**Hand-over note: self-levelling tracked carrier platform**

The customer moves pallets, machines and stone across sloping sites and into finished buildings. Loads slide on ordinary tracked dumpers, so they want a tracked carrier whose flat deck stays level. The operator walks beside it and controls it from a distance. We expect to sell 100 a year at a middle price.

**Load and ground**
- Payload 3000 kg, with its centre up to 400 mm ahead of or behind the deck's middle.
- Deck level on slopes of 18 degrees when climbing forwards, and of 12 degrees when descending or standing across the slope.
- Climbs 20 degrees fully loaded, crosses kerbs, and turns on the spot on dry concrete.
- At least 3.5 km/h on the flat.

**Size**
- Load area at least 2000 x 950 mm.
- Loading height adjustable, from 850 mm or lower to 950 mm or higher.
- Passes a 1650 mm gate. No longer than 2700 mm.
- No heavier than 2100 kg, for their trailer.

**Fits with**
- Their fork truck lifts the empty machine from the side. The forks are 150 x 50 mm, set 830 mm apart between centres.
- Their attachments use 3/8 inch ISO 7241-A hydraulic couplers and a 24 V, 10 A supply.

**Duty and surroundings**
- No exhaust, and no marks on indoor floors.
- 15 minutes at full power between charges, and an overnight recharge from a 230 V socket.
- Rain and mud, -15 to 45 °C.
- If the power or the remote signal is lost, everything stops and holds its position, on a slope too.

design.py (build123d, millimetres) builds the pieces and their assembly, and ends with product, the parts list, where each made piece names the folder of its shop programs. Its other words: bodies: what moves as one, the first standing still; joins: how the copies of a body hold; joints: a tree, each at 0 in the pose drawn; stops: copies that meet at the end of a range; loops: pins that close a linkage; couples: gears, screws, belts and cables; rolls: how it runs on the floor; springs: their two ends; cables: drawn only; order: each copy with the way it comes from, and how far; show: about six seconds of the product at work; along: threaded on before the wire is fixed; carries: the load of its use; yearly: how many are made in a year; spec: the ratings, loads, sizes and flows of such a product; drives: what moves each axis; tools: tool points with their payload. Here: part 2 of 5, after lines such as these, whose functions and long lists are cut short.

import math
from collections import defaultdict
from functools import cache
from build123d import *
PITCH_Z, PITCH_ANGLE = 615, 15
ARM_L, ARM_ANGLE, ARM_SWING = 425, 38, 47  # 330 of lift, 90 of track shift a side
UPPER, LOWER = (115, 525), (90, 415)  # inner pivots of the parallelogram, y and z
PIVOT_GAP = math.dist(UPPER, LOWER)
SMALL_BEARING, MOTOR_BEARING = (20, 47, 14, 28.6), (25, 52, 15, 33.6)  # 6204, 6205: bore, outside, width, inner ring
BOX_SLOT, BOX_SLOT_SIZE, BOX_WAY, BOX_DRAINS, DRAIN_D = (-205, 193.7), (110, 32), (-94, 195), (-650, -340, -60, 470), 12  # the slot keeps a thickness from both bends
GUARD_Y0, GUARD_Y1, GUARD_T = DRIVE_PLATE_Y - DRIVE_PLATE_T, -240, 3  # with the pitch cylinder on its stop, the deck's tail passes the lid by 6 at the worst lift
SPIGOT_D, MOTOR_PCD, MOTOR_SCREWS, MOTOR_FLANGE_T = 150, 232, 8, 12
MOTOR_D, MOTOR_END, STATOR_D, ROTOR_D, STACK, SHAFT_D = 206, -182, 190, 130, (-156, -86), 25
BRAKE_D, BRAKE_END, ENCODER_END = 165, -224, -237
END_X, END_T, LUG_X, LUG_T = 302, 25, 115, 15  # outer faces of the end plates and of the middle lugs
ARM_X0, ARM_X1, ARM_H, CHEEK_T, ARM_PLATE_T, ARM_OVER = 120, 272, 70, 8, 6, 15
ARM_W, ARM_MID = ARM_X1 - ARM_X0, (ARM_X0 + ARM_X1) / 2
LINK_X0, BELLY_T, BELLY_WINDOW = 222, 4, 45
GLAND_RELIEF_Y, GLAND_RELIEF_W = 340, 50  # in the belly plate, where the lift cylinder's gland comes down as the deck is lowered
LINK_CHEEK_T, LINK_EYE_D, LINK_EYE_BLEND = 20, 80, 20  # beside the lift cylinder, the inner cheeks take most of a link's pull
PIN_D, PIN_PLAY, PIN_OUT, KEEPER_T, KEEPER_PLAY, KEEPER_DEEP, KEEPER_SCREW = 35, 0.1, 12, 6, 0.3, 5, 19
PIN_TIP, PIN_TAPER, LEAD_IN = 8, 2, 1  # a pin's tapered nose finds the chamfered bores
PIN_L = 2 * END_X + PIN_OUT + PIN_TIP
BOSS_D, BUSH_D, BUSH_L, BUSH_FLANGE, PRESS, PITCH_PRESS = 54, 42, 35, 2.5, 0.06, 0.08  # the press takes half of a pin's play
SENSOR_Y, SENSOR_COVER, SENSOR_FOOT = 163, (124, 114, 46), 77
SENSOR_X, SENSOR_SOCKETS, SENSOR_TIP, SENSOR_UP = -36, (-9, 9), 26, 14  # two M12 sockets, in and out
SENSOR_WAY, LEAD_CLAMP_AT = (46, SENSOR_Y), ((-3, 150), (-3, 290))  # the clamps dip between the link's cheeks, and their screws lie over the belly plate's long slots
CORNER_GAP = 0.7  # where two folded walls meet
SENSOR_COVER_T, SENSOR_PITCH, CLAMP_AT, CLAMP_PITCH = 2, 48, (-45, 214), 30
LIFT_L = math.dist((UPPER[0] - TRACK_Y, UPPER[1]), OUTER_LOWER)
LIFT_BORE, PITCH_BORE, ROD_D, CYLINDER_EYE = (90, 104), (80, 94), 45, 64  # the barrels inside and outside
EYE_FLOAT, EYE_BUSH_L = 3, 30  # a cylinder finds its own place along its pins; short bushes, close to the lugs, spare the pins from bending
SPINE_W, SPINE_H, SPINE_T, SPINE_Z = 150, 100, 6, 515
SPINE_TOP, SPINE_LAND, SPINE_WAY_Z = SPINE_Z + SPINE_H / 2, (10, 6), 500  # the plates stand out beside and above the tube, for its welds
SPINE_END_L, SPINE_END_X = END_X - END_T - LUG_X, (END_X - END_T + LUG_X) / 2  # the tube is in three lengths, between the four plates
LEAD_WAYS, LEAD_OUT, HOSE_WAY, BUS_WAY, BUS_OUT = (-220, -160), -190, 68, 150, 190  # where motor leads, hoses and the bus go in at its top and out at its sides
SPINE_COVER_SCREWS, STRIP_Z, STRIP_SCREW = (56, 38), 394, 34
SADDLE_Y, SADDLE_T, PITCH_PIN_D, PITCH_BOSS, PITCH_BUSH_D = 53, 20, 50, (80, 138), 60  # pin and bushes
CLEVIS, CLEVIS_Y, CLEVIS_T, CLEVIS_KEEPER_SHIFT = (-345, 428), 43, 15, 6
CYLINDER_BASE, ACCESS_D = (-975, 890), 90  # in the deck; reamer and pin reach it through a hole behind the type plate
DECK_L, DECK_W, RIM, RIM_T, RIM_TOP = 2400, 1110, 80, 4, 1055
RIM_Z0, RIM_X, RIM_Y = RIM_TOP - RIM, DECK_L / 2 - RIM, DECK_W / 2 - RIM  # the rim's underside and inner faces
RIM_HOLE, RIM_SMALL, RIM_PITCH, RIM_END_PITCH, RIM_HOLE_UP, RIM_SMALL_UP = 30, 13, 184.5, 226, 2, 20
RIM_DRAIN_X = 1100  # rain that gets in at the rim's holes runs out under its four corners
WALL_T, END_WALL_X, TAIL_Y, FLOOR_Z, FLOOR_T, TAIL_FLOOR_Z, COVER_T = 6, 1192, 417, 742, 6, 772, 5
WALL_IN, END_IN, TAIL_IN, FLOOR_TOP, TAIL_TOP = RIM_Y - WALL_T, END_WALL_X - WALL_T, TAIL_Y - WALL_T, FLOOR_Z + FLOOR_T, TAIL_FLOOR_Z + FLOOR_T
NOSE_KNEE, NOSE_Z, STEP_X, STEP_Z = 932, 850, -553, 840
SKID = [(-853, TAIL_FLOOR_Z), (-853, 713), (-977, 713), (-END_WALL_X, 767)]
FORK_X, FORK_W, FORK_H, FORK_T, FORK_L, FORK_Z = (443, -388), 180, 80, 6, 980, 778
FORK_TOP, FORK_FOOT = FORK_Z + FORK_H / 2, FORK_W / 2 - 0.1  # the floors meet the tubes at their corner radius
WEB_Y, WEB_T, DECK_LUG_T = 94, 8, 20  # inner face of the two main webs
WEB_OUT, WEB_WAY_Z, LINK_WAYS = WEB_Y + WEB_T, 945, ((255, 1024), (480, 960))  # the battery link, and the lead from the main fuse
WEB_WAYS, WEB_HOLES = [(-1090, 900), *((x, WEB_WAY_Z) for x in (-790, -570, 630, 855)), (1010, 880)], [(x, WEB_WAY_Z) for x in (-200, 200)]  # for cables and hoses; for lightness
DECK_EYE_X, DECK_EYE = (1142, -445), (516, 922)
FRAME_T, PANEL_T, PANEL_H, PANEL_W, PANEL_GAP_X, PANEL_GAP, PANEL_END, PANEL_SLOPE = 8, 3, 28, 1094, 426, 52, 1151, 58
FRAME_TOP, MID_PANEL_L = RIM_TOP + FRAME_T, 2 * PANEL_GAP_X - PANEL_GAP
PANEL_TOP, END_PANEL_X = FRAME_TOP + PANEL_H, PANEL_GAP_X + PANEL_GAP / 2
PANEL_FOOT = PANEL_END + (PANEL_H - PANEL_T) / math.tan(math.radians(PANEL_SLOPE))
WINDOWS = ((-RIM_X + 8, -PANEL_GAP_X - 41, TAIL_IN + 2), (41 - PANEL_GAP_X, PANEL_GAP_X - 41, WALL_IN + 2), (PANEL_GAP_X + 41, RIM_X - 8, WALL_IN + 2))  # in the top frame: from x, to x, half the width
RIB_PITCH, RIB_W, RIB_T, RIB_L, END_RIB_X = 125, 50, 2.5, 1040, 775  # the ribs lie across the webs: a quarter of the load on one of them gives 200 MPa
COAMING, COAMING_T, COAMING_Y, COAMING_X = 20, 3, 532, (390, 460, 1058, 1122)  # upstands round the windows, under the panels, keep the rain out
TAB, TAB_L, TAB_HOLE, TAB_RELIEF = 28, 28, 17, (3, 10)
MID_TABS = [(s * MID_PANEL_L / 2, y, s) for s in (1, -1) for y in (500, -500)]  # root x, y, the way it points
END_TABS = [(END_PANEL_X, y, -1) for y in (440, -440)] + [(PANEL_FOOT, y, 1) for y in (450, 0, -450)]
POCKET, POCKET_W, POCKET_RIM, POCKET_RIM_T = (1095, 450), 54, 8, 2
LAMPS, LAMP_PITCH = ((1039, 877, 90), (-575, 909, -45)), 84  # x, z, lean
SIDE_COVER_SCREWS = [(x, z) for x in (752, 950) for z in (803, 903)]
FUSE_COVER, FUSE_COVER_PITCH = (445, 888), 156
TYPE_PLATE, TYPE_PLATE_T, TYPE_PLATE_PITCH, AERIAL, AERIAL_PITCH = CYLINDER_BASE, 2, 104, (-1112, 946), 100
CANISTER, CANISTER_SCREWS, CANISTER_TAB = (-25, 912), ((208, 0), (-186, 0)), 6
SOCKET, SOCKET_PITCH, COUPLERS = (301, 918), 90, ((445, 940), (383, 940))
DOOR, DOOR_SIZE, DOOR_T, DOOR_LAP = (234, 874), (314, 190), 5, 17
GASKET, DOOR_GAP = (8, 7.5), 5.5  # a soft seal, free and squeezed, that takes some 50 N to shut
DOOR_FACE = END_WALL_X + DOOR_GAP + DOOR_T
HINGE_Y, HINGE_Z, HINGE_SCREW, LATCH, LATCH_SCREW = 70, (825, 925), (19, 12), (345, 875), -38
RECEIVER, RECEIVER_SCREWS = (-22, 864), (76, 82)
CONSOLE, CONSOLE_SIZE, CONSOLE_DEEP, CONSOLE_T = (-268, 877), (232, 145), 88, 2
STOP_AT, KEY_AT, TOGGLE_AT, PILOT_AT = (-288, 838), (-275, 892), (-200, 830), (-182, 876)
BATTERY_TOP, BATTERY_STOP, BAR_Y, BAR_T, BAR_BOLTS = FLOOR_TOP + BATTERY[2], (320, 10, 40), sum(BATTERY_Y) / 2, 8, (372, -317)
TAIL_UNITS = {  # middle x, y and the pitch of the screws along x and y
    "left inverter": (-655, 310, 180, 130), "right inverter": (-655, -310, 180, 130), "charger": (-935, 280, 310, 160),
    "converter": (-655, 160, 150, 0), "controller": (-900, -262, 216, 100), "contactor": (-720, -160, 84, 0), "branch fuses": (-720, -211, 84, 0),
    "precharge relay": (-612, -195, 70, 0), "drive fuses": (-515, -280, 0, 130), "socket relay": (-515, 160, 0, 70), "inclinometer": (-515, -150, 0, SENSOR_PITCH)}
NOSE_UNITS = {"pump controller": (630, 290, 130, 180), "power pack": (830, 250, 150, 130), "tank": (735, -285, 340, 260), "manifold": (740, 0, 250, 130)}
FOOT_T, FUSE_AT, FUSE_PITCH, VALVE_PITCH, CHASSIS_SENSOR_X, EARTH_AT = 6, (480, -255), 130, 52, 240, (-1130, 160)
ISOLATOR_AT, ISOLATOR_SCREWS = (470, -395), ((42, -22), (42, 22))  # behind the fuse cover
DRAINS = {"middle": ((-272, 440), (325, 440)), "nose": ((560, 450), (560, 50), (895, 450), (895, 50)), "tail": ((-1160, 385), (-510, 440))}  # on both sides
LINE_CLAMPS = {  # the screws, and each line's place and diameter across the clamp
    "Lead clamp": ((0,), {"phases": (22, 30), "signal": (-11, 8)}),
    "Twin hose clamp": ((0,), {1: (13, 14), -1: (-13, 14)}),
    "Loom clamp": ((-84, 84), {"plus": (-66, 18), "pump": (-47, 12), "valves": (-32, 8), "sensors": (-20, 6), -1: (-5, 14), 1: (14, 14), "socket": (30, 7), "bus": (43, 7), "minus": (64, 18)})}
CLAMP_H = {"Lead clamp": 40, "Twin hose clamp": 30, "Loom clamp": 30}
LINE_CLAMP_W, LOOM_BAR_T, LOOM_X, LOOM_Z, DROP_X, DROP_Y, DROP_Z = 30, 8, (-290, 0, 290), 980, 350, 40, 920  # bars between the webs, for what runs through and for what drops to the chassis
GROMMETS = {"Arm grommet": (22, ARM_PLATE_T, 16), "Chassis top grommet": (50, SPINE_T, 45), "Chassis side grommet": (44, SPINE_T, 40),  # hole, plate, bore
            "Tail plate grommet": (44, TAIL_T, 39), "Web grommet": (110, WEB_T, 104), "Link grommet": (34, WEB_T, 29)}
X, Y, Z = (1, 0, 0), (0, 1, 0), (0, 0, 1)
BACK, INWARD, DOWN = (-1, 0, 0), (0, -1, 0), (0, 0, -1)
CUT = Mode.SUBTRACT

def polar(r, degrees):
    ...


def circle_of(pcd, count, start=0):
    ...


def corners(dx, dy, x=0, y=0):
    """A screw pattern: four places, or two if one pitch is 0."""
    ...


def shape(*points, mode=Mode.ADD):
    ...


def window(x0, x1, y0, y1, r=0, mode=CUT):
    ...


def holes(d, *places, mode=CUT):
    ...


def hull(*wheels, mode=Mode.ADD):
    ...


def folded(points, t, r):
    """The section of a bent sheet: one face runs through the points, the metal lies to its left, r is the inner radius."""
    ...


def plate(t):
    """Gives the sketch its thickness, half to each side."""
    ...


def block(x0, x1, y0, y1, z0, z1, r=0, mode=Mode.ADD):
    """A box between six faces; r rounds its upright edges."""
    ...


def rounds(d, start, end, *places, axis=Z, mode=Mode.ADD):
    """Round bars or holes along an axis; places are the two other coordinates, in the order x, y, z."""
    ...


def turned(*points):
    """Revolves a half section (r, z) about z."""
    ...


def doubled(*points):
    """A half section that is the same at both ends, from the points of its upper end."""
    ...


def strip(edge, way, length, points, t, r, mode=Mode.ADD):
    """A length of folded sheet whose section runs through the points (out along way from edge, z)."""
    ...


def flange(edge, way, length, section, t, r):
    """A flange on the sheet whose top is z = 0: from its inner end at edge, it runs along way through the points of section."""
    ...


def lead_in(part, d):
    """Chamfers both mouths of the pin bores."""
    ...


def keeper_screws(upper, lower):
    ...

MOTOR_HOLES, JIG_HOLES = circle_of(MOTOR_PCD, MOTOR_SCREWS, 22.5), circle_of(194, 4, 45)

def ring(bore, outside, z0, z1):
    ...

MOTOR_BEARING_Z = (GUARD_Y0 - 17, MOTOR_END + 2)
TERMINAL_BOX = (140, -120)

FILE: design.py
@cache
def make_motor_housing():
    r, seat, front = MOTOR_D / 2, MOTOR_BEARING[1] / 2, GUARD_Y0 - MOTOR_FLANGE_T
    with BuildPart() as housing:
        turned((18, GUARD_Y0 + 4), (SPIGOT_D / 2 - 0.03, GUARD_Y0 + 4), (SPIGOT_D / 2 - 0.03, GUARD_Y0), (r, GUARD_Y0), (r, MOTOR_END + 2), (r - 2, MOTOR_END), (22, MOTOR_END), (22, MOTOR_END + 2),
               (seat, MOTOR_END + 2), (seat, MOTOR_END + 17), (36, MOTOR_END + 17), (36, MOTOR_END + 10), (STATOR_D / 2, MOTOR_END + 10), (STATOR_D / 2, front), (36, front),
               (36, GUARD_Y0 - 17), (seat, GUARD_Y0 - 17), (seat, GUARD_Y0 - 2), (18, GUARD_Y0 - 2))
        with BuildSketch(Plane.XY.offset(front)):
            with PolarLocations(MOTOR_PCD / 2 - 4, MOTOR_SCREWS, 22.5):
                SlotOverall(30, 22)
            holes(13, *MOTOR_HOLES)
        extrude(amount=MOTOR_FLANGE_T)
        block(r - 6, TERMINAL_BOX[0], -28, 28, TERMINAL_BOX[1] - 36, TERMINAL_BOX[1] + 36, 4)
    return housing.part


@cache
def make_motor_stator():
    with BuildPart() as stator:  # the stack, with a winding head at each end
        turned((ROTOR_D / 2 + 0.5, STACK[0]), (69, STACK[0]), (69, STACK[0] - 13), (89, STACK[0] - 13), (89, STACK[0]), (STATOR_D / 2, STACK[0]), (STATOR_D / 2, STACK[1]),
               (89, STACK[1]), (89, STACK[1] + 13), (69, STACK[1] + 13), (69, STACK[1]), (ROTOR_D / 2 + 0.5, STACK[1]))
    return stator.part


@cache
def make_motor_rotor():
    with BuildPart() as rotor:
        rounds(SHAFT_D, ENCODER_END + 3, -30)
        rounds(32, MOTOR_BEARING_Z[1] + MOTOR_BEARING[2], MOTOR_BEARING_Z[0])
        rounds(ROTOR_D, *STACK)
    return rotor.part


@cache
def make_motor_brake():
    with BuildPart() as brake:  # coil, armature plate and the dust ring round the disc
        turned((22, BRAKE_END), (BRAKE_D / 2 - 2, BRAKE_END), (BRAKE_D / 2, BRAKE_END + 2), (BRAKE_D / 2, MOTOR_END), (72, MOTOR_END), (72, MOTOR_END - 10.3), (22, MOTOR_END - 10.3))
    return brake.part


@cache
def make_motor_brake_disc():
    with BuildPart() as disc:
        turned((SHAFT_D / 2, MOTOR_END - 0.15), (70, MOTOR_END - 0.15), (70, MOTOR_END - 10.15), (21, MOTOR_END - 10.15), (21, MOTOR_END - 28), (SHAFT_D / 2, MOTOR_END - 28))
    return disc.part


@cache
def make_motor_encoder():
    with BuildPart() as encoder:
        rounds(70, ENCODER_END, BRAKE_END)
        block(0, 50, -10, 10, ENCODER_END, BRAKE_END, 2)
        rounds(52, ENCODER_END + 2, BRAKE_END, mode=CUT)
    return encoder.part


@cache
def make_motor_encoder_ring():
    return ring(SHAFT_D, 51, ENCODER_END + 3, BRAKE_END - 3)


# ================================================================ arms
@cache
def make_arm_cheek():
    with BuildPart() as cheek:
        with BuildSketch():
            hull((0, 0, ARM_H / 2), (ARM_L, 0, ARM_H / 2))
            holes(BOSS_D + 0.3, (0, 0), (ARM_L, 0))
        plate(CHEEK_T)
    return cheek.part


@cache
def make_link_cheek():  # stands on the belly plate and carries the inner ends of the link's bosses
    with BuildPart() as cheek:
        with BuildSketch():
            window(0, ARM_L, BELLY_T - ARM_H / 2, ARM_H / 2, 0, Mode.ADD)
            holes(LINK_EYE_D, (0, 0), (ARM_L, 0), mode=Mode.ADD)
            fillet([corner for corner in vertices() if 0 < corner.X < ARM_L], LINK_EYE_BLEND)
            holes(BOSS_D + 0.3, (0, 0), (ARM_L, 0))
        plate(LINK_CHEEK_T)
    return cheek.part


SENSOR_COVER_HOLES = corners(70, 2 * SENSOR_FOOT, 0, SENSOR_Y)
SENSOR_HOLES = corners(0, SENSOR_PITCH, SENSOR_X, SENSOR_Y)
CLAMP_HOLES = corners(CLAMP_PITCH, 0, *CLAMP_AT)


def arm_plate(width, *patterns, notch=0):
    with BuildPart() as part:
        with BuildSketch():
            window(-width / 2, width / 2, -ARM_OVER, ARM_L + ARM_OVER, 0, Mode.ADD)
            if notch:  # where the leads leave the chassis
                window(-notch / 2, notch / 2, -2 * ARM_OVER, ARM_H / 2, 10)
            for d, places in patterns:
                holes(d, *places)
        plate(ARM_PLATE_T)
    return part.part


@cache
def make_front_arm_top():
    return arm_plate(ARM_W - 2 * CHEEK_T, (5, SENSOR_COVER_HOLES + SENSOR_HOLES), (GROMMETS["Arm grommet"][0], [SENSOR_WAY]))


@cache
def make_rear_arm_top():
    return arm_plate(ARM_W - 2 * CHEEK_T, (6, CLAMP_HOLES + [(6, 85), (-32, 145), (-38, 180)]))


@cache
def make_arm_bottom():
    return arm_plate(ARM_W - 2 * CHEEK_T, (GROMMETS["Arm grommet"][0], [SENSOR_WAY]), (6, LEAD_CLAMP_AT), notch=80)  # cable way in front, drain and clamps behind


@cache
def make_link_strip():
    return arm_plate(ARM_X1 - LINK_X0 - 2 * CHEEK_T)


@cache
def make_belly_plate():
    with BuildPart() as belly:
        with BuildSketch():
            window(-LINK_X0, LINK_X0, -ARM_OVER, ARM_L + ARM_OVER, 0, Mode.ADD)
            for y in (-BELLY_WINDOW, ARM_L - BELLY_WINDOW):
                window(-ARM_X0 - LINK_CHEEK_T - 2, ARM_X0 + LINK_CHEEK_T + 2, y, y + 2 * BELLY_WINDOW, 12)
            hull((0, GLAND_RELIEF_Y, GLAND_RELIEF_W / 2), (0, ARM_L, GLAND_RELIEF_W / 2), mode=CUT)
            for s in (1, -1):
                window(s * 192, s * 212, 60, 370, 9)
                for y in range(130, 281, 30):  # dirt falls through a herringbone of slots
                    hull((s * 25, y, 5), (s * 100, y + 62, 5), mode=CUT)
        plate(BELLY_T)
    return belly.part


def boss(d, bore, length):
    with BuildPart() as tube:
        turned(*doubled((bore / 2, length / 2 - 1), (bore / 2 + 1, length / 2), (d / 2 - 0.5, length / 2), (d / 2, length / 2 - 0.5)))
    return tube.part


def bush(bore, d, length, press=PRESS):
    """A flanged bush."""
    r, out = bore / 2, (d + press) / 2
    with BuildPart() as part:
        turned((r, 0.5 - length), (r + 0.5, -length), (out - 0.8, -length), (out, 0.8 - length), (out, 0), (d / 2 + 5, 0), (d / 2 + 5, BUSH_FLANGE), (r + 0.5, BUSH_FLANGE), (r, BUSH_FLANGE - 0.5))
    return part.part


@cache
def make_arm_boss():
    return boss(BOSS_D, BUSH_D, ARM_W)


@cache
def make_arm_bush():
    return bush(PIN_D, BUSH_D, BUSH_L)


@cache
def make_shim(bore, d, t):
    return ring(bore, d, 0, t)


def pin(d, length, greased):
    """A ground pin along z. Its keeper's slot faces +x from z = 0 up; greased lists the ends that take a nipple."""
    r, top = (d - PIN_PLAY) / 2, PIN_OUT
    with BuildPart() as part:
        turned((0, top - length), (r - PIN_TAPER, top - length), (r, top - length + PIN_TIP), (r, top - 1), (r - 1, top), (0, top))
        block(d / 2 - KEEPER_DEEP, d, -d, d, 0, KEEPER_T + KEEPER_PLAY, mode=CUT)
        for end, way, reach in greased:  # grease ways
            rounds(8, end, end + way * 9, mode=CUT)
            rounds(7, end, end + way * (reach + 3), mode=CUT)
            rounds(4, 0, d, (0, end + way * reach), axis=X, mode=CUT)
    return part.part


PITCH_PIN_L, CLEVIS_PIN_L, BASE_PIN_L = [2 * half + PIN_OUT + PIN_TIP for half in (WEB_Y, CLEVIS_Y + CLEVIS_T / 2, WEB_OUT)]
GREASE_REACH, CLEVIS_GREASE_REACH = 79, 58  # into the room between a boss's two bushes, or the rod's eye


@cache
def make_arm_pin():
    return pin(PIN_D, PIN_L, [(PIN_OUT, -1, GREASE_REACH), (PIN_OUT - PIN_L, 1, GREASE_REACH)])


@cache
def make_pitch_pin():
    return pin(PITCH_PIN_D, PITCH_PIN_L, [(PIN_OUT - PITCH_PIN_L, 1, GREASE_REACH)])


@cache
def make_clevis_pin():
    return pin(PIN_D, CLEVIS_PIN_L, [(PIN_OUT - CLEVIS_PIN_L, 1, CLEVIS_GREASE_REACH)])


@cache
def make_cylinder_pin():
    return pin(PIN_D, BASE_PIN_L, [(PIN_OUT - BASE_PIN_L, 1, GREASE_REACH)])


@cache
def make_twin_keeper():
    with BuildPart() as keeper:  # lies in the slots of two pins
        with BuildSketch():
            RectangleRounded(PIVOT_GAP - PIN_D + 2 * KEEPER_DEEP - 0.8, 30, 2)
            holes(9, *corners(2 * KEEPER_SCREW, 0))
        plate(KEEPER_T)
    return keeper.part


AXLE_KEEPER_W = 26


def axle_keeper_at(d):
    """How far the middle of an axle keeper lies from its pin's axis."""
    return d / 2 - KEEPER_DEEP + 0.4 + AXLE_KEEPER_W / 2


@cache
def make_axle_keeper():  # after DIN 15058
    with BuildPart() as keeper:
        with BuildSketch():
            RectangleRounded(2 * KEEPER_SCREW + 24, AXLE_KEEPER_W, 2)
            holes(9, *corners(2 * KEEPER_SCREW, 0))
        plate(KEEPER_T)
    return keeper.part


@cache
def make_sensor_cover():
    (w, l, h), t = SENSOR_COVER, SENSOR_COVER_T
    with BuildPart() as cover:
        block(8 - w / 2, w / 2 - 8, 8 - l / 2, l / 2 - 8, -t, 0)
        for s in (1, -1):
            flange((s * (w / 2 - 8), 0, 0), (s, 0, 0), l - 16, [(8, 0), (8, 0.5 - h)], t, t)
            flange((0, s * (l / 2 - 8), 0), (0, s, 0), w - 16, [(8, 0), (8, t - h), (SENSOR_FOOT - l / 2 + 15, t - h)], t, t)
            block(s * (w / 2 - t), s * w / 2, -l / 2, l / 2, 0.5 - h, -3 * t)  # the walls run on to close the corners
            block(t + CORNER_GAP - w / 2, w / 2 - t - CORNER_GAP, s * (l / 2 - t), s * l / 2, 3 * t - h, -3 * t)
        rounds(5.5, -h, t - h, *corners(70, 2 * SENSOR_FOOT), mode=CUT)
    return cover.part


@cache
def make_angle_sensor():
    with BuildPart() as sensor:
        block(-30, 30, -20, 20, 0, FOOT_T, 6)
        block(-18, 18, -18, 18, FOOT_T, 22, 4)
        rounds(12, 0, SENSOR_TIP, *[(x, SENSOR_UP) for x in SENSOR_SOCKETS], axis=Y)  # keyed M12 sockets
        rounds(5.5, 0, FOOT_T, *corners(SENSOR_PITCH, 0), mode=CUT)
    return sensor.part


STRAIGHT_PLUG_L, ANGLED_PLUG = 37, (19, 30)  # from the socket's tip; along it and up


def plug_nut():
    """The coupling nut of an M12 plug; z = 0 is the socket's tip."""
    rounds(15, -6, 8)
    rounds(12, -6, 0, mode=CUT)


@cache
def make_straight_plug():
    with BuildPart() as plug:
        plug_nut()
        turned((0, 8), (7, 8), (7, 24), (4.5, STRAIGHT_PLUG_L), (0, STRAIGHT_PLUG_L))
    return plug.part


@cache
def make_terminating_plug():
    with BuildPart() as plug:
        plug_nut()
        rounds(13, 8, 30)
    return plug.part


@cache
def make_angled_plug():
    along, up = ANGLED_PLUG
    with BuildPart() as plug:
        plug_nut()
        rounds(14, 8, along + 7)
        rounds(11, 0, up, (0, along), axis=X)
    return plug.part


@cache
def make_grommet(hole, t, bore):
    r, half = hole / 2, t / 2
    with BuildPart() as grommet:
        turned(*doubled((bore / 2, half + 2), (r - 1, half + 2), (r + 1.5, half), (r, half)))
    return grommet.part


@cache
def make_hose_clamp():  # DIN 3015, for the hoses of an attachment
    with BuildPart() as clamp:
        block(-22, 22, -15, 15, 0, 32, 3)
        rounds(18, -15, 15, (0, 16), axis=Y, mode=CUT)
        rounds(6.6, 0, 32, *corners(CLAMP_PITCH, 0), mode=CUT)
        rounds(11, 24, 32, *corners(CLAMP_PITCH, 0), mode=CUT)
    return clamp.part


@cache
def make_line_clamp(name):
    screws, lines = LINE_CLAMPS[name]
    edges = [y + s * (d / 2 + 4) for y, d in (*lines.values(), *((y, 6.6) for y in screws)) for s in (1, -1)]
    with BuildPart() as clamp:
        block(-LINE_CLAMP_W / 2, LINE_CLAMP_W / 2, min(edges), max(edges), 0, CLAMP_H[name], 3)
        for y, d in lines.values():
            rounds(d, -LINE_CLAMP_W, LINE_CLAMP_W, (y, CLAMP_H[name] / 2), axis=X, mode=CUT)
        rounds(6.6, 0, CLAMP_H[name], *[(0, y) for y in screws], mode=CUT)
    return clamp.part


# ================================================================ cylinders: pins along x, the rod along +y
LIFT_BARREL, PITCH_BARREL, GLAND_L, PISTON_L = 320, 628, 55, 50
LIFT_STROKE, PITCH_STROKE = 95, 220  # the ranges use 87 and 216
PITCH_STROKE_LEFT = 37.5
LIFT_VALVE_AT, PITCH_VALVE_AT, VALVE_L, VALVE_PORT_UP = 160, 430, 160, 25
VALVE_SCREWS, VALVE_PORTS = corners(42, 56, 0, 12), (-50, 55)  # from the valve's middle
CLEVIS_IN_DECK = Vector(CLEVIS[0], CLEVIS[1] - PITCH_Z).rotate(Axis.Z, PITCH_ANGLE) + Vector(0, PITCH_Z)
PITCH_L = (CLEVIS_IN_DECK - Vector(CYLINDER_BASE)).length


def holding_valve(r, at):
    """The double counterbalance valve that comes screwed to a barrel of radius r."""
    top, screws = r + 43, [(x, at + y) for x, y in VALVE_SCREWS]
    block(-22, 22, at - 55, at + 55, r - 9, r + 10)
    block(-30, 30, at - VALVE_L / 2, at + VALVE_L / 2, r + 10, top, 2)
    with BuildSketch(Plane((0, at, r + 26), x_dir=X, z_dir=Y), mode=Mode.PRIVATE) as cartridges:
        RegularPolygon(14, 6)
    extrude(cartridges.sketch, VALVE_L / 2 + 48, both=True)
    rounds(13, top, top + 6, *screws)
    rounds(6, top + 2, top + 6, *screws, mode=CUT)
    rounds(22, -40, 40, *[(at + y, r + VALVE_PORT_UP) for y in VALVE_PORTS], axis=X)  # G3/8 ports


def eye(y, width, nipple):
    """Bores an eye. With a nipple (1 above it, -1 below), it is bored for two bushes, and the grease goes in between them."""
    if nipple:
        rounds(14, 0, nipple * (CYLINDER_EYE / 2 + 1), (0, y))
        rounds(8, 0, nipple * CYLINDER_EYE, (0, y), mode=CUT)
    rounds(BUSH_D if nipple else PIN_D + 0.1, -width / 2, width / 2, (y, 0), axis=X, mode=CUT)


def barrel(bore, d, length, eye_w, stroke, valve, pipe, nipple=0):
    with BuildPart() as part:
        rounds(CYLINDER_EYE, -eye_w / 2, eye_w / 2, axis=X)
        rounds(60, 0, 36, axis=Y)
        rounds(d, 36, length - 14, axis=Y)
        rounds(d + 4, 44, 50, axis=Y)  # the base's weld
        rounds(d - 3, length - 14, length - 12, axis=Y)  # the gland, screwed in, with its wiper
        rounds(d, length - 12, length - 3, axis=Y)
        rounds(ROD_D + 14, length - 3, length, axis=Y)
        holding_valve(d / 2, valve)
        rounds(12, *pipe, (-12, d / 2 + 3), axis=Y)  # pipe from the valve to the far chamber
        rounds(bore, length - GLAND_L - PISTON_L - stroke, length - GLAND_L, axis=Y, mode=CUT)
        rounds(ROD_D + 0.1, length - GLAND_L, length, axis=Y, mode=CUT)
        eye(0, eye_w, nipple)
    return part.part


def rod(bore, span, piston, eye_w, nipple=0):
    with BuildPart() as part:
        rounds(bore - 0.1, piston - PISTON_L, piston, axis=Y)
        rounds(ROD_D, piston, span, axis=Y)
        rounds(CYLINDER_EYE, -eye_w / 2, eye_w / 2, (span, 0), axis=X)
        eye(span, eye_w, nipple)
    return part.part


LIFT_EYE_W = 2 * (LUG_X - LUG_T - EYE_FLOAT)


@cache
def make_lift_barrel():
    return barrel(*LIFT_BORE, LIFT_BARREL, LIFT_EYE_W, LIFT_STROKE, LIFT_VALVE_AT, (LIFT_VALVE_AT, LIFT_BARREL - 40), 1)


@cache
def make_lift_rod():
    return rod(LIFT_BORE[0], LIFT_L, LIFT_BARREL - GLAND_L - 4, LIFT_EYE_W, -1)


@cache
def make_lift_bush():
    return ring(PIN_D + 0.05, BUSH_D, -EYE_BUSH_L, 0)


@cache
def make_pitch_barrel():
    return barrel(*PITCH_BORE, PITCH_BARREL, 2 * (WEB_Y - DECK_LUG_T - EYE_FLOAT), PITCH_STROKE, PITCH_VALVE_AT, (PITCH_BARREL - 380, PITCH_VALVE_AT + 100))


@cache
def make_pitch_rod():
    return rod(PITCH_BORE[0], PITCH_L, PITCH_BARREL - GLAND_L - PITCH_STROKE_LEFT, 2 * (CLEVIS_Y - EYE_FLOAT) - CLEVIS_T)


# ================================================================ chassis
PIVOTS = [(s * y, z) for s in (1, -1) for y, z in (UPPER, LOWER)]


def chassis_outline(*crown):
    hull((-LOWER[0], LOWER[1], ARM_H / 2), (*LOWER, ARM_H / 2), (*UPPER, ARM_H / 2), *crown, (-UPPER[0], UPPER[1], ARM_H / 2))
    holes(PIN_D, *PIVOTS)


@cache
def make_chassis_end_plate():
    with BuildPart() as end:
        with BuildSketch():
            chassis_outline()
            window(-SPINE_W / 2 - SPINE_LAND[0], SPINE_W / 2 + SPINE_LAND[0], SPINE_Z, SPINE_TOP + SPINE_LAND[1], 6, Mode.ADD)
            window(-26, 26, SPINE_Z - 28, SPINE_Z + 28, 12)  # hand hole
            hull((-4, 424, 13), (4, 424, 13), mode=CUT)
            holes(8, *[(s * y, z) for s in (1, -1) for y, z in keeper_screws(UPPER, LOWER)], *corners(2 * STRIP_SCREW, 0, 0, STRIP_Z))
            holes(6, *corners(2 * SPINE_COVER_SCREWS[0], 2 * SPINE_COVER_SCREWS[1], 0, SPINE_Z))
        plate(END_T)
        lead_in(end, PIN_D)
    return end.part


@cache
def make_chassis_middle_lug():
    with BuildPart() as lug:
        with BuildSketch():
            chassis_outline(*[(s * (SPINE_W / 2 + SPINE_LAND[0]), SPINE_TOP + SPINE_LAND[1], 0) for s in (1, -1)])
        plate(LUG_T)
        lead_in(lug, PIN_D)
    return lug.part


def tube(length, w, h, wall):
    """A rectangular hollow section (EN 10219) along x."""
    with BuildSketch(Plane.YZ, mode=Mode.PRIVATE) as section:
        RectangleRounded(w, h, 2 * wall)
        RectangleRounded(w - 2 * wall, h - 2 * wall, wall, mode=CUT)
    extrude(section.sketch, length / 2, both=True)


def chassis_tube(length, middle, top_ways, side_ways, *screws):
    """A length of the chassis's tube. Each set of ways is a grommet and its places along the chassis."""
    with BuildPart() as spine:
        tube(length, SPINE_W, SPINE_H, SPINE_T)
        rounds(GROMMETS[top_ways[0]][0], 0, SPINE_H, *[(x - middle, 0) for x in top_ways[1]], mode=CUT)
        rounds(GROMMETS[side_ways[0]][0], -SPINE_W, SPINE_W, *[(x - middle, SPINE_WAY_Z - SPINE_Z) for x in side_ways[1]], axis=Y, mode=CUT)
        rounds(DRAIN_D, -SPINE_H, 0, mode=CUT)
        for x, y in screws:
            rounds(5, 0, SPINE_H, (x - middle, y), mode=CUT)
    return spine.part


HOSE_WAYS = (HOSE_WAY, -HOSE_WAY)
SPINES = {"Chassis tube": (2 * (LUG_X - LUG_T), 0, ("Chassis top grommet", HOSE_WAYS), ("Chassis side grommet", HOSE_WAYS)),
          "Chassis front tube": (SPINE_END_L, SPINE_END_X, ("Arm grommet", [BUS_WAY]), ("Arm grommet", [BUS_OUT])),
          "Chassis rear tube": (SPINE_END_L, -SPINE_END_X, ("Chassis top grommet", LEAD_WAYS), ("Chassis side grommet", [LEAD_OUT]))}


@cache
def make_chassis_tube():
    return chassis_tube(*SPINES["Chassis tube"])


@cache
def make_chassis_front_tube():
    return chassis_tube(*SPINES["Chassis front tube"], *corners(0, SENSOR_PITCH, CHASSIS_SENSOR_X))


@cache
def make_chassis_rear_tube():
    return chassis_tube(*SPINES["Chassis rear tube"])


@cache
def make_saddle():
    foot = END_X - END_T
    with BuildPart() as saddle:
        with BuildSketch():
            hull((-foot, SPINE_TOP, 0), (foot, SPINE_TOP, 0), (foot, SPINE_TOP + 8, 0), (0, PITCH_Z + 20, 68), (-foot, SPINE_TOP + 8, 0))
            holes(PITCH_BOSS[0] + 0.3, (0, PITCH_Z))
            for e in (1, -1):  # bridges the middle lugs
                window(e * (LUG_X - LUG_T - 0.5), e * (LUG_X + 0.5), SPINE_Z, SPINE_TOP + SPINE_LAND[1])
        plate(SADDLE_T)
    return saddle.part


@cache
def make_pitch_boss():
    return boss(PITCH_BOSS[0], PITCH_BUSH_D, PITCH_BOSS[1])


@cache
def make_pitch_bush():
    return bush(PITCH_PIN_D, PITCH_BUSH_D, 45, PITCH_PRESS)


@cache
def make_clevis_lug():
    with BuildPart() as lug:
        with BuildSketch():
            hull((*CLEVIS, 42), (-END_X, LOWER[1] - 32, 0), (-END_X, SPINE_TOP, 0), (-END_X - 24, SPINE_TOP, 0))
            holes(PIN_D, CLEVIS)
            holes(8, *corners(2 * KEEPER_SCREW, 0, CLEVIS[0] + CLEVIS_KEEPER_SHIFT, CLEVIS[1] + axle_keeper_at(PIN_D)))
        plate(CLEVIS_T)
    return lug.part


@cache
def make_chassis_cover():
    with BuildPart() as cover:
        with BuildSketch():
            RectangleRounded(2 * SPINE_COVER_SCREWS[0] + 22, 2 * SPINE_COVER_SCREWS[1] + 22, 5)
            holes(6.6, *corners(2 * SPINE_COVER_SCREWS[0], 2 * SPINE_COVER_SCREWS[1]))
        plate(GUARD_T)
    return cover.part


@cache
def make_wear_strip():
    with BuildPart() as strip:  # its lower edge takes the knocks on the chassis's nose
        with BuildSketch():
            RectangleRounded(2 * STRIP_SCREW + 26, 32, 4)
            holes(9, *corners(2 * STRIP_SCREW, 0))
        plate(KEEPER_T)
    return strip.part

# ================================================================ deck steelwork
def mitred(length):
    """A rim tube whose outer face looks along +y, mitred at both ends."""
    tube(length, RIM, RIM, RIM_T)
    with BuildSketch(mode=Mode.PRIVATE) as mitres:
        for s in (1, -1):
            shape((s * length / 2, RIM / 2), (s * (length / 2 - RIM), -RIM / 2), (s * length / 2, -RIM / 2))
    extrude(mitres.sketch, RIM, both=True, mode=CUT)


def spread(count, pitch, z):
    return [((k - (count - 1) / 2) * pitch, z) for k in range(count)]


@cache
def make_side_rim():
    with BuildPart() as rim:
        mitred(DECK_L)
        rounds(RIM_HOLE, RIM / 2 - RIM_T, RIM, *spread(13, RIM_PITCH, RIM_HOLE_UP), axis=Y, mode=CUT)
        rounds(RIM_SMALL, RIM / 2 - RIM_T, RIM, *spread(12, RIM_PITCH, RIM_SMALL_UP), axis=Y, mode=CUT)
        rounds(DRAIN_D, -RIM, RIM_T - RIM / 2, *corners(2 * RIM_DRAIN_X, 0), mode=CUT)
    return rim.part


RIM_SLOT = (32, 50)


@cache
def make_end_rim():
    with BuildPart() as rim:
        mitred(DECK_W)
        rounds(RIM_HOLE, RIM / 2 - RIM_T, RIM, *spread(3, 2 * RIM_END_PITCH, RIM_HOLE_UP), axis=Y, mode=CUT)
        rounds(RIM_SMALL, RIM / 2 - RIM_T, RIM, *spread(4, RIM_END_PITCH, RIM_SMALL_UP), axis=Y, mode=CUT)
        with BuildSketch(Plane.XZ.offset(-RIM / 2)):
            with Locations(*spread(2, 2 * RIM_END_PITCH, RIM_HOLE_UP)):
                SlotOverall(RIM_SLOT[1], RIM_SLOT[0], rotation=90)
        extrude(amount=RIM_T, mode=CUT)
    return rim.part


FUSE_HOLES, ISOLATOR_HOLES = corners(0, FUSE_PITCH, *FUSE_AT), [(ISOLATOR_AT[0] + x, ISOLATOR_AT[1] + y) for x, y in ISOLATOR_SCREWS]


@cache
def make_fork_pocket():
    with BuildPart() as pocket:
        tube(FORK_L, FORK_W, FORK_H, FORK_T)
        rounds(6, 0, FORK_H, *corners(2 * BAR_Y, 0, 0, FORK_X[0] - BAR_BOLTS[0]), mode=CUT)  # battery clamps
        rounds(6, 0, FORK_H, *[(y, FORK_X[0] - x) for x, y in FUSE_HOLES + ISOLATOR_HOLES], mode=CUT)  # fuse holder and isolator
    return pocket.part


def fork_notches():
    for x in FORK_X:
        window(x - FORK_W / 2 - 0.2, x + FORK_W / 2 + 0.2, 600, FORK_TOP, FORK_T)


def lamp_screws(x, z, lean):
    return [tuple(Vector(x, z) + Vector(polar(s * LAMP_PITCH / 2, lean)))[:2] for s in (1, -1)]


def side_wall():
    back = STEP_X - (RIM_Z0 - STEP_Z)
    shape((STEP_X, FLOOR_Z - 8), (STEP_X + 20, FLOOR_Z), (NOSE_KNEE, FLOOR_Z), (END_WALL_X, NOSE_Z), (END_WALL_X, RIM_Z0), (RIM_X, RIM_Z0), (RIM_X, RIM_TOP), (back, RIM_TOP), (back, RIM_Z0), (STEP_X, STEP_Z))
    fork_notches()
    for lamp in LAMPS:
        holes(4, *lamp_screws(*lamp))
        holes(12, lamp[:2])


@cache
def make_left_wall():
    with BuildPart() as wall:
        with BuildSketch():
            side_wall()
            window(775, 925, 795, 945, 12)  # way to the power pack
            holes(6, *SIDE_COVER_SCREWS, *[(CANISTER[0] + x, CANISTER[1] - z) for x, z in CANISTER_SCREWS])
            holes(5, *corners(0, SOCKET_PITCH, *SOCKET))
            holes(20.5, SOCKET, *COUPLERS)
        plate(WALL_T)
    return wall.part


@cache
def make_right_wall():
    with BuildPart() as wall:
        with BuildSketch():
            side_wall()
            window(PANEL_GAP_X + 12, FUSE_COVER[0] + 62, 845, 932, 10)  # way to the isolator and the main fuse
            holes(6, *corners(FUSE_COVER_PITCH, 0, *FUSE_COVER))
        plate(WALL_T)
    return wall.part


def tail_wall():
    shape(SKID[3], SKID[2], SKID[1], (SKID[0][0], SKID[3][1]), (-762, SKID[3][1]), (-742, 735), (STEP_X + 12, 735), (STEP_X + 12, RIM_TOP), (-RIM_X, RIM_TOP), (-RIM_X, RIM_Z0), (-END_WALL_X, RIM_Z0))
    holes(40, (LAMPS[1][0], LAMPS[1][1] + 40))  # the lamp's cable


@cache
def make_left_tail_wall():
    with BuildPart() as wall:
        with BuildSketch():
            tail_wall()
        plate(WALL_T)
    return wall.part


@cache
def make_right_tail_wall():
    with BuildPart() as wall:
        with BuildSketch():
            tail_wall()
            holes(4, *corners(TYPE_PLATE_PITCH, TYPE_PLATE_PITCH, *TYPE_PLATE), *corners(AERIAL_PITCH, 0, *AERIAL))
            holes(10, AERIAL)
            holes(ACCESS_D, CYLINDER_BASE)
        plate(WALL_T)
    return wall.part


@cache
def make_step_plate():
    inset = 6
    with BuildPart() as step:
        with BuildSketch():
            add(folded([(STEP_X + inset - (RIM_Z0 - STEP_Z), RIM_Z0 + 2), (STEP_X + inset, STEP_Z + 2), (STEP_X + inset, FLOOR_Z - 6)], BELLY_T, BELLY_T))
        plate(WALL_IN - TAIL_Y)
    return step.part


@cache
def make_front_wall():
    with BuildPart() as wall:
        with BuildSketch():
            window(-WALL_IN, WALL_IN, NOSE_Z, RIM_Z0, 0, Mode.ADD)
        plate(WALL_T)
    return wall.part


def hinge_screws(side):
    return [(HINGE_Y + side * HINGE_SCREW[0], z + s * HINGE_SCREW[1]) for z in HINGE_Z for s in (1, -1)]


@cache
def make_rear_wall():
    with BuildPart() as wall:
        with BuildSketch():
            window(-TAIL_IN, TAIL_IN, TAIL_FLOOR_Z, RIM_Z0, 0, Mode.ADD)
            with Locations(DOOR):
                RectangleRounded(DOOR_SIZE[0] - 2 * DOOR_LAP - 24, DOOR_SIZE[1] - 2 * DOOR_LAP, 10, mode=CUT)
            with Locations(CONSOLE):
                RectangleRounded(*CONSOLE_SIZE, 3, mode=CUT)
            holes(7, *corners(CONSOLE_SIZE[0] + 32, 0, *CONSOLE))
            holes(5, *hinge_screws(-1), *corners(*RECEIVER_SCREWS, *RECEIVER))
            holes(20, RECEIVER)
        plate(WALL_T)
    return wall.part


@cache
def make_console():
    (w, h), t = (v + 4 * CONSOLE_T for v in CONSOLE_SIZE), CONSOLE_T
    with BuildPart() as console:  # a tray whose floor carries the controls; its rim is welded to the rear wall
        block(7 - w / 2, w / 2 - 7, 7 - h / 2, h / 2 - 7, -t, 0)
        for s in (1, -1):
            flange((s * (w / 2 - 7), 0, 0), (s, 0, 0), h - 14, [(7, 0), (7, -CONSOLE_DEEP)], t, t)
            flange((0, s * (h / 2 - 7), 0), (0, s, 0), w - 14, [(7, 0), (7, -CONSOLE_DEEP)], t, t)
        for d, (y, z) in ((22.3, STOP_AT), (22.3, KEY_AT), (12.3, TOGGLE_AT), (12.3, PILOT_AT)):
            rounds(d, -t, 0, (y - CONSOLE[0], z - CONSOLE[1]), mode=CUT)
    return console.part


BASE_KEEPER_Z = CYLINDER_BASE[1] + axle_keeper_at(PIN_D)


@cache
def make_main_web():
    knee = NOSE_KNEE - 4
    with BuildPart() as web:
        with BuildSketch():
            shape((-END_IN, TAIL_TOP), (FORK_X[1], TAIL_TOP), (FORK_X[1], FLOOR_TOP), (knee, FLOOR_TOP), (END_IN, NOSE_Z + 6), (END_IN, RIM_Z0), (RIM_X, RIM_Z0), (RIM_X, RIM_TOP),
                  (-RIM_X, RIM_TOP), (-RIM_X, RIM_Z0), (-END_IN, RIM_Z0))
            for x0, x1, _ in WINDOWS:  # it rises through the top frame to carry the panels' ribs
                window(x0 + 1, x1 - 1, RIM_TOP, FRAME_TOP, 0, Mode.ADD)
            fork_notches()
            holes(GROMMETS["Web grommet"][0], *WEB_WAYS, *WEB_HOLES)
            holes(GROMMETS["Link grommet"][0], *LINK_WAYS)
            holes(PIN_D + 1, CYLINDER_BASE)
            holes(9, *corners(2 * KEEPER_SCREW, 0, CYLINDER_BASE[0], BASE_KEEPER_Z))
        plate(WEB_T)
    return web.part


@cache
def make_deck_bulkhead():
    with BuildPart() as bulkhead:
        with BuildSketch():
            window(WEB_OUT, WALL_IN, FORK_TOP, RIM_TOP, 0, Mode.ADD)
            window(WEB_OUT + 50, WALL_IN - 35, FORK_TOP + 50, RIM_TOP - 30, 30)
            window(WALL_IN - 50, RIM_Y, COUPLERS[0][1] - 35, COUPLERS[0][1] + 35)  # room for a spanner on the couplers' nuts
        plate(WALL_T)
    return bulkhead.part


@cache
def make_loom_bar():
    with BuildPart() as loom_bar:
        with BuildSketch():
            Rectangle(LINE_CLAMP_W, 2 * WEB_Y)
            holes(6, *corners(0, 2 * DROP_Y), *[(0, y) for y in LINE_CLAMPS["Loom clamp"][0]])
        plate(LOOM_BAR_T)
    return loom_bar.part


@cache
def make_deck_lug():
    with BuildPart() as lug:
        with BuildSketch():
            hull((0, PITCH_Z, 44), (150, FLOOR_Z, 0), (150, 870, 0), (-150, 870, 0), (-150, FLOOR_Z, 0))
            holes(PITCH_PIN_D, (0, PITCH_Z))
            holes(8, *corners(2 * KEEPER_SCREW, 0, 0, PITCH_Z + axle_keeper_at(PITCH_PIN_D)))
        plate(DECK_LUG_T)
    return lug.part


@cache
def make_cylinder_lug():
    with BuildPart() as lug:
        with BuildSketch():
            hull((0, 0, 42), (70, 100, 0), (-70, 100, 0))
            holes(PIN_D, (0, 0))
            holes(8, *corners(2 * KEEPER_SCREW, 0, 0, axle_keeper_at(PIN_D)))
        plate(DECK_LUG_T)
    return lug.part


def unit_screws(x, y, dx, dy):
    return corners(dx, dy, x, y)


def drains(floor):
    return [(x, s * y) for x, y in DRAINS[floor] for s in (1, -1)]


@cache
def make_middle_floor():
    with BuildPart() as floor:
        with BuildSketch():
            window(FORK_X[1] + FORK_FOOT, FORK_X[0] - FORK_FOOT, -WALL_IN, WALL_IN, 0, Mode.ADD)
            window(-262, 262, -WEB_Y, WEB_Y, 10)  # lugs, hoses and cables pass here
            holes(DRAIN_D, *drains("middle"))
        plate(FLOOR_T)
    return floor.part


@cache
def make_tail_floor():
    with BuildPart() as floor:
        with BuildSketch():
            window(-END_IN, STEP_X + 12, -TAIL_IN, TAIL_IN, 0, Mode.ADD)
            window(STEP_X + 12, FORK_X[1] - FORK_W / 2, -WALL_IN, WALL_IN, 0, Mode.ADD)
            window(CYLINDER_BASE[0] - 45, 0, -WEB_Y, WEB_Y, 10)  # the pitch cylinder swings here
            holes(DRAIN_D, *drains("tail"))
            for name, unit in TAIL_UNITS.items():
                holes(5 if name == "inclinometer" else 6, *unit_screws(*unit))
        plate(FLOOR_T)
    return floor.part


@cache
def make_nose_floor():
    with BuildPart() as floor:
        section = folded([(FORK_X[0] + FORK_FOOT, FLOOR_Z), (NOSE_KNEE, FLOOR_Z), (END_IN, NOSE_Z - 2.5)], FLOOR_T, FLOOR_T)
        extrude(Plane.XZ * section, WALL_IN, both=True)
        rounds(6, FLOOR_Z, FLOOR_TOP, *[p for unit in NOSE_UNITS.values() for p in unit_screws(*unit)], mode=CUT)
        rounds(DRAIN_D, FLOOR_Z, FLOOR_TOP, *drains("nose"), mode=CUT)
    return floor.part


@cache
def make_tail_skid():
    end = Vector(SKID[3]) + (Vector(SKID[2]) - Vector(SKID[3])).normalized() * 8
    with BuildPart() as skid:
        with BuildSketch():
            add(folded([end, *SKID[2::-1]], BELLY_T, BELLY_T))
        plate(TAIL_IN - WEB_OUT)
    return skid.part


@cache
def make_deck_eye():
    with BuildPart() as eye:
        with BuildSketch():
            hull((RIM_Y, 850, 0), (*DECK_EYE, 40), (DECK_W / 2 - 10, RIM_Z0, 0), (RIM_Y, RIM_Z0, 0))
            holes(46, DECK_EYE)
        plate(DECK_LUG_T)
    return eye.part


def tab_screws():
    tabs = MID_TABS + [(s * x, y, s * way) for s in (1, -1) for x, y, way in END_TABS]
    return [(x + way * TAB_HOLE, y) for x, y, way in tabs]


@cache
def make_top_frame():
    with BuildPart() as frame:
        with BuildSketch():
            RectangleRounded(DECK_L - 6, DECK_W - 8, 4)
            for x0, x1, half in WINDOWS:
                window(x0, x1, -half, half, 10)
            for s in (1, -1):  # corner gussets under the front lashing pockets
                window(POCKET[0] - POCKET_W, RIM_X, s * (POCKET[1] - POCKET_W), s * RIM_Y, 0, Mode.ADD)
            holes(6, *tab_screws())
        plate(FRAME_T)
    return frame.part


def coaming(*points):
    """Half of an upstand: a strip on edge whose outside runs through the points."""
    with BuildPart() as part:
        with BuildSketch():
            add(folded(points, COAMING_T, COAMING_T))
        plate(COAMING)
    return part.part


@cache
def make_middle_coaming():
    return coaming((COAMING_X[0], 0), (COAMING_X[0], COAMING_Y), (-COAMING_X[0], COAMING_Y), (-COAMING_X[0], 0))


@cache
def make_end_coaming():  # it steps in round the lashing pocket, which drains outside it
    _, inner, step, outer = COAMING_X
    jog = POCKET[1] - POCKET_W / 2 - 4
    return coaming((outer, 0), (outer, jog), (step, jog), (step, COAMING_Y), (inner, COAMING_Y), (inner, 0))


# ================================================================ deck panels and covers
SKIRT = 9  # from a skirt's outside to the end of its relief


def panel(x0, x1, lean, tabs):
    """A tray with its skirts down; the one at x1 leans out by lean. Feet are bent out of the end skirts."""
    block(x0 + SKIRT, x1 - SKIRT, SKIRT - PANEL_W / 2, PANEL_W / 2 - SKIRT, -PANEL_T, 0)
    for s in (1, -1):
        flange(((x0 + x1) / 2, s * (PANEL_W / 2 - SKIRT), 0), (0, s, 0), x1 - x0 - 2 * SKIRT, [(SKIRT, 0), (SKIRT, -PANEL_H)], PANEL_T, PANEL_T)
    for x, e, out in ((x0 + SKIRT, -1, 0), (x1 - SKIRT, 1, lean)):
        crest, knee = Vector(SKIRT, 0), Vector(SKIRT + out, PANEL_T - PANEL_H)
        down = (knee - crest).normalized()
        hem = crest + down * (PANEL_H + PANEL_T * -down.X) / -down.Y
        flange((x, 0, 0), (e, 0, 0), PANEL_W - 2 * SKIRT, [crest, hem], PANEL_T, PANEL_T)
        strip((x, 0, 0), (e, 0, 0), PANEL_W, [hem, crest + down * SKIRT], PANEL_T, PANEL_T)  # below the bends, the skirts run on to close the corners
        gap = PANEL_T + CORNER_GAP
        inside = [crest + down * (depth + gap * -down.X) / -down.Y + Vector(down.Y, -down.X) * gap for depth in (SKIRT, PANEL_H)]
        for s in (1, -1):
            with BuildSketch(Plane.XZ.offset(s * PANEL_W / 2), mode=Mode.PRIVATE) as ear:
                shape((x, -SKIRT), *[(x + e * p.X, p.Y) for p in inside], (x, -PANEL_H))
            extrude(ear.sketch, PANEL_T, dir=(0, s, 0))
        for root, y, way in tabs:
            if way == e:
                strip((x, y, 0), (e, 0, 0), TAB + 2 * TAB_RELIEF[0], [hem, hem - down * TAB_RELIEF[1]], PANEL_T, PANEL_T, CUT)
                strip((x, y, 0), (e, 0, 0), TAB, [knee + Vector(TAB_L, 0), knee, hem - down * TAB_RELIEF[1]], PANEL_T, PANEL_T)
                rounds(7.5, -PANEL_H, knee.Y, (root + e * TAB_HOLE, y), mode=CUT)


@cache
def make_middle_panel():
    with BuildPart() as part:
        panel(-MID_PANEL_L / 2, MID_PANEL_L / 2, 0, MID_TABS)
    return part.part


@cache
def make_end_panel():
    side = POCKET_W / 2 + 3
    with BuildPart() as part:
        panel(END_PANEL_X, PANEL_END, PANEL_FOOT - PANEL_END, END_TABS)
        for s in (1, -1):
            block(POCKET[0] - side, POCKET[0] + side, s * POCKET[1] - side, s * POCKET[1] + side, -PANEL_T, 0, 5, CUT)
    return part.part


@cache
def make_panel_rib():
    with BuildPart() as rib:
        tube(RIB_L, RIB_W, PANEL_H - PANEL_T, RIB_T)
    return rib.part


@cache
def make_lashing_pocket():
    half, top = POCKET_W / 2, PANEL_H - 1
    with BuildPart() as pocket:  # welded to the frame, so that no pull goes into the panel
        block(-half, half, -half, half, 0, top, 5)
        block(4 - half, half - 4, 4 - half, half - 4, 3, top, 3, CUT)
        rounds(12, 4 - half, half - 4, (5, top - 7), axis=Y)  # the bar that takes the hook
        rounds(8, -half, half, (0, 7), axis=X, mode=CUT)  # drain
    return pocket.part


@cache
def make_pocket_rim():
    with BuildPart() as rim:
        with BuildSketch():
            RectangleRounded(POCKET_W + 2 * POCKET_RIM, POCKET_W + 2 * POCKET_RIM, 7)
            RectangleRounded(POCKET_W - 6, POCKET_W - 6, 3, mode=CUT)
        extrude(amount=POCKET_RIM_T)
    return rim.part


@cache
def make_side_cover():
    with BuildPart() as cover:
        with BuildSketch():
            shape((735, FLOOR_Z + 2), (NOSE_KNEE, FLOOR_Z + 2), (967, FLOOR_Z + 22), (967, RIM_Z0 - 4), (735, RIM_Z0 - 4))
            fillet(vertices(), 4)
            holes(7, *SIDE_COVER_SCREWS)
        plate(COVER_T)
    return cover.part


@cache
def make_fuse_cover():
    with BuildPart() as cover:
        with BuildSketch():
            hull((-64, -48, 12), (64, -48, 12), (78, 0, 14), (64, 48, 12), (-64, 48, 12), (-78, 0, 14))
            holes(7, *corners(FUSE_COVER_PITCH, 0))
        plate(COVER_T)
    return cover.part


@cache
def make_type_plate():
    with BuildPart() as part:
        with BuildSketch():
            RectangleRounded(TYPE_PLATE_PITCH + 16, TYPE_PLATE_PITCH + 16, 2)
            holes(4.5, *corners(TYPE_PLATE_PITCH, TYPE_PLATE_PITCH))
        plate(TYPE_PLATE_T)
    return part.part


@cache
def make_tail_door():
    with BuildPart() as door:
        with BuildSketch():
            with Locations(DOOR):
                RectangleRounded(*DOOR_SIZE, 18)
            holes(5, *hinge_screws(1), (LATCH[0] + LATCH_SCREW, LATCH[1]))
            holes(18.3, LATCH)
        plate(DOOR_T)
    return door.part


@cache
def make_door_gasket():  # stuck to the door
    width, height = GASKET
    with BuildPart() as gasket:
        with BuildSketch():
            with Locations(DOOR):
                RectangleRounded(*(size - 6 for size in DOOR_SIZE), 15)
                RectangleRounded(*(size - 6 - 2 * width for size in DOOR_SIZE), 15 - width, mode=CUT)
        extrude(amount=height)
        lip = gasket.faces().sort_by(Axis.Z)[-1]
        chamfer(lip.edges(), 3.2, 5, reference=lip)  # only a narrow ridge meets the wall
    return gasket.part


# ================================================================ bought fittings on the outside; z stands out from the wall
HINGE_UP = DOOR_FACE - END_WALL_X + 6  # the pin's height above the wall


@cache
def make_hinge_frame_leaf():
    with BuildPart() as leaf:
        block(-28, -7, -20, 20, 0, HINGE_UP, 3)
        for y0, y1 in ((-20, -9), (9, 20)):
            block(-8, 0, y0, y1, HINGE_UP - 5.5, HINGE_UP)
            rounds(11, y0, y1, (0, HINGE_UP), axis=Y)
        rounds(5, -9, 9, (0, HINGE_UP), axis=Y)
        rounds(5.5, 0, HINGE_UP, *corners(0, 2 * HINGE_SCREW[1], -HINGE_SCREW[0]), mode=CUT)
    return leaf.part


@cache
def make_hinge_door_leaf():
    with BuildPart() as leaf:
        block(7, 28, -20, 20, HINGE_UP - 6, HINGE_UP, 3)
        block(0, 8, -8.8, 8.8, HINGE_UP - 5.5, HINGE_UP)
        rounds(11, -8.8, 8.8, (0, HINGE_UP), axis=Y)
        rounds(5.1, -9, 9, (0, HINGE_UP), axis=Y, mode=CUT)
        rounds(5.5, 0, HINGE_UP, *corners(0, 2 * HINGE_SCREW[1], HINGE_SCREW[0]), mode=CUT)
    return leaf.part


CAM_Z = END_IN - DOOR_FACE  # the cam bears on the inside of the rear wall


@cache
def make_latch_housing():
    with BuildPart() as housing:
        block(LATCH_SCREW - 9, 41, -16, 16, 0, 6, 4)
        rounds(18, CAM_Z + 0.1, 0)
        rounds(8.1, CAM_Z, 6, mode=CUT)
        rounds(5.5, 0, 6, (LATCH_SCREW, 0), mode=CUT)
    return housing.part


@cache
def make_latch_lever():
    with BuildPart() as lever:
        rounds(22, 6.1, 20)
        with BuildSketch(Plane.XY.offset(12)):
            hull((0, 0, 11), (28, 0, 6))
        extrude(amount=8)
        rounds(8, CAM_Z, 7)
        block(-2.8, 2.8, -2.8, 2.8, CAM_Z - 4, CAM_Z)
    return lever.part


@cache
def make_latch_cam():
    with BuildPart() as cam:
        with BuildSketch(Plane.XY.offset(CAM_Z - 4)):
            hull((0, 0, 10), (24, 0, 8))
            Rectangle(5.55, 5.55, mode=CUT)
        extrude(amount=4)
        face = cam.faces().sort_by(Axis.Z)[-1]
        chamfer(face.outer_wire().edges(), 6, 2.2, reference=face)  # a ramp that draws the door onto its gasket
    return cam.part


@cache
def make_radio_receiver():
    with BuildPart() as receiver:
        block(-55, 55, -70, 70, 0, 22, 9)
        chamfer(receiver.edges().group_by(Axis.Z)[-1], 2)
        rounds(5.5, 0, 22, *corners(*RECEIVER_SCREWS), mode=CUT)
        rounds(11, 14, 22, *corners(*RECEIVER_SCREWS), mode=CUT)
        rounds(16, -14, 0)  # its plug, inside the wall
    return receiver.part


@cache
def make_aerial():
    with BuildPart() as aerial:
        block(-60, 60, -11, 11, 0, 4, 3)
        for x in (-28, 0, 28):
            block(x - 10, x + 10, -4, 4, 3, 4, 2, CUT)
        rounds(4.5, 0, 4, *corners(AERIAL_PITCH, 0), mode=CUT)
        rounds(8, -10, 0)
    return aerial.part


@cache
def make_warning_lamp():
    with BuildPart() as lamp:
        with BuildSketch():
            SlotOverall(112, 36)
        extrude(amount=18)
        fillet(lamp.edges().group_by(Axis.Z)[-1], 4)
        rounds(4.5, 0, 18, *corners(LAMP_PITCH, 0), mode=CUT)
        rounds(8, 10, 18, *corners(LAMP_PITCH, 0), mode=CUT)
        rounds(10, -10, 0)
    return lamp.part


@cache
def make_document_canister():
    up = 54
    with BuildPart() as canister:
        rounds(90, -168, 162, (0, up), axis=X)
        rounds(106, -80, -76, (0, up), axis=X)  # the screwed lid: a bead, a collar, and a taper with notches for the fingers
        rounds(100, -106, -80, (0, up), axis=X)
        add(Solid.make_cone(50, 45, 22, Plane((-106, 0, up), z_dir=BACK)))
        rounds(14, -128, -112, *[(y, up + z) for y, z in circle_of(106, 12, 15)], axis=X, mode=CUT)
        rounds(84, -165, 159, (0, up), axis=X, mode=CUT)
        with BuildSketch():
            hull((130, 0, 24), (*CANISTER_SCREWS[0], 24))
        extrude(amount=CANISTER_TAB)
        block(130, 186, -24, 24, 0, 11)
        block(-168, -140, -18, 18, 0, 11)
        with BuildSketch():
            hull((-155, 0, 14), (*CANISTER_SCREWS[1], 14))
        extrude(amount=CANISTER_TAB)
        rounds(6.6, 0, CANISTER_TAB, *CANISTER_SCREWS, mode=CUT)
    return canister.part


@cache
def make_accessory_socket():
    with BuildPart() as socket:
        block(-19, 19, -55, 55, 0, 36, 3)
        block(-13, 13, -24, 24, 36, 41, 6)  # its cap
        rounds(5.5, 0, 36, *corners(0, SOCKET_PITCH), mode=CUT)
        rounds(18, -16, 0)
    return socket.part


def coupler_flats():
    """The hexagons of the bulkhead union and of the coupler on it."""
    for z0, z1 in ((0, 12), (30, 44)):
        hexagon(30, z0, z1)
    rounds(10, 0, 44, mode=CUT)


@cache
def make_coupler_socket():  # ISO 7241-A, 3/8
    with BuildPart() as coupler:
        turned((5, -26), (10, -26), (10, 0), (14, 0), (14, 12), (11, 12), (11, 34), (15, 34), (15, 46), (18, 48), (18, 80), (10, 80), (10, 60), (5, 60))
        coupler_flats()
    return coupler.part


@cache
def make_coupler_plug():  # ISO 7241-A, 3/8, with its dust cap
    with BuildPart() as coupler:
        turned((5, -26), (10, -26), (10, 0), (14, 0), (14, 12), (11, 12), (11, 30), (14, 30), (14, 50), (11, 52), (11, 76), (0, 76), (0, 60), (5, 60))
        coupler_flats()
    return coupler.part


@cache
def make_thumb_screw():
    with BuildPart() as screw:
        turned((0, -12), (3, -12), (3, 0), (9, 0), (9, 17), (8, 18), (0, 18))
    return screw.part


def switch_neck():
    """The M22 neck of a panel switch; the contact block snaps over the bead at its end."""
    turned((0, 0), (11, 0), (11, -13), (8, -13), (8, -16), (8.5, -16), (7.7, -18), (0, -18))


@cache
def make_stop_button():
    with BuildPart() as body:
        rounds(29.5, 0, 11)
        switch_neck()
        rounds(18.4, -1, 11, mode=CUT)
    return body.part


@cache
def make_stop_button_head():
    with BuildPart() as head:
        rounds(40, 20, 39)
        fillet(head.edges().group_by(Axis.Z)[-1], 9)
        rounds(18.1, 5, 20)
    return head.part


@cache
def make_contact_block():
    with BuildPart() as contacts:
        block(-14.5, 14.5, -14.5, 14.5, -19, -13, 2)
        block(-10, 10, -19, 19, -47, -19, 1)
        rounds(16.1, -16, -13, mode=CUT)
        rounds(17.4, -18.2, -15.95, mode=CUT)
    return contacts.part


@cache
def make_panel_nut(d):
    return ring(d, d + 7, -CONSOLE_T - 5, -CONSOLE_T)


@cache
def make_key_switch():
    with BuildPart() as switch:
        rounds(30, 0, 9)
        chamfer(switch.edges().group_by(Axis.Z)[-1], 1.5)
        switch_neck()
        block(-1.2, 1.2, -4, 4, 9, 16)
        rounds(24, -1.2, 1.2, (0, 27), axis=X)  # the key
    return switch.part


@cache
def make_selector_switch():
    with BuildPart() as switch:
        turned((0, -26), (6, -26), (6, 0), (9, 0), (9, 4), (3, 6), (3, 26), (9, 28), (9, 38), (0, 38))
    return switch.part


@cache
def make_pilot_lamp():
    with BuildPart() as lamp:
        turned((0, -26), (6, -26), (6, 0), (7.5, 0), (7.5, 2), (4, 5), (0, 5))
    return lamp.part
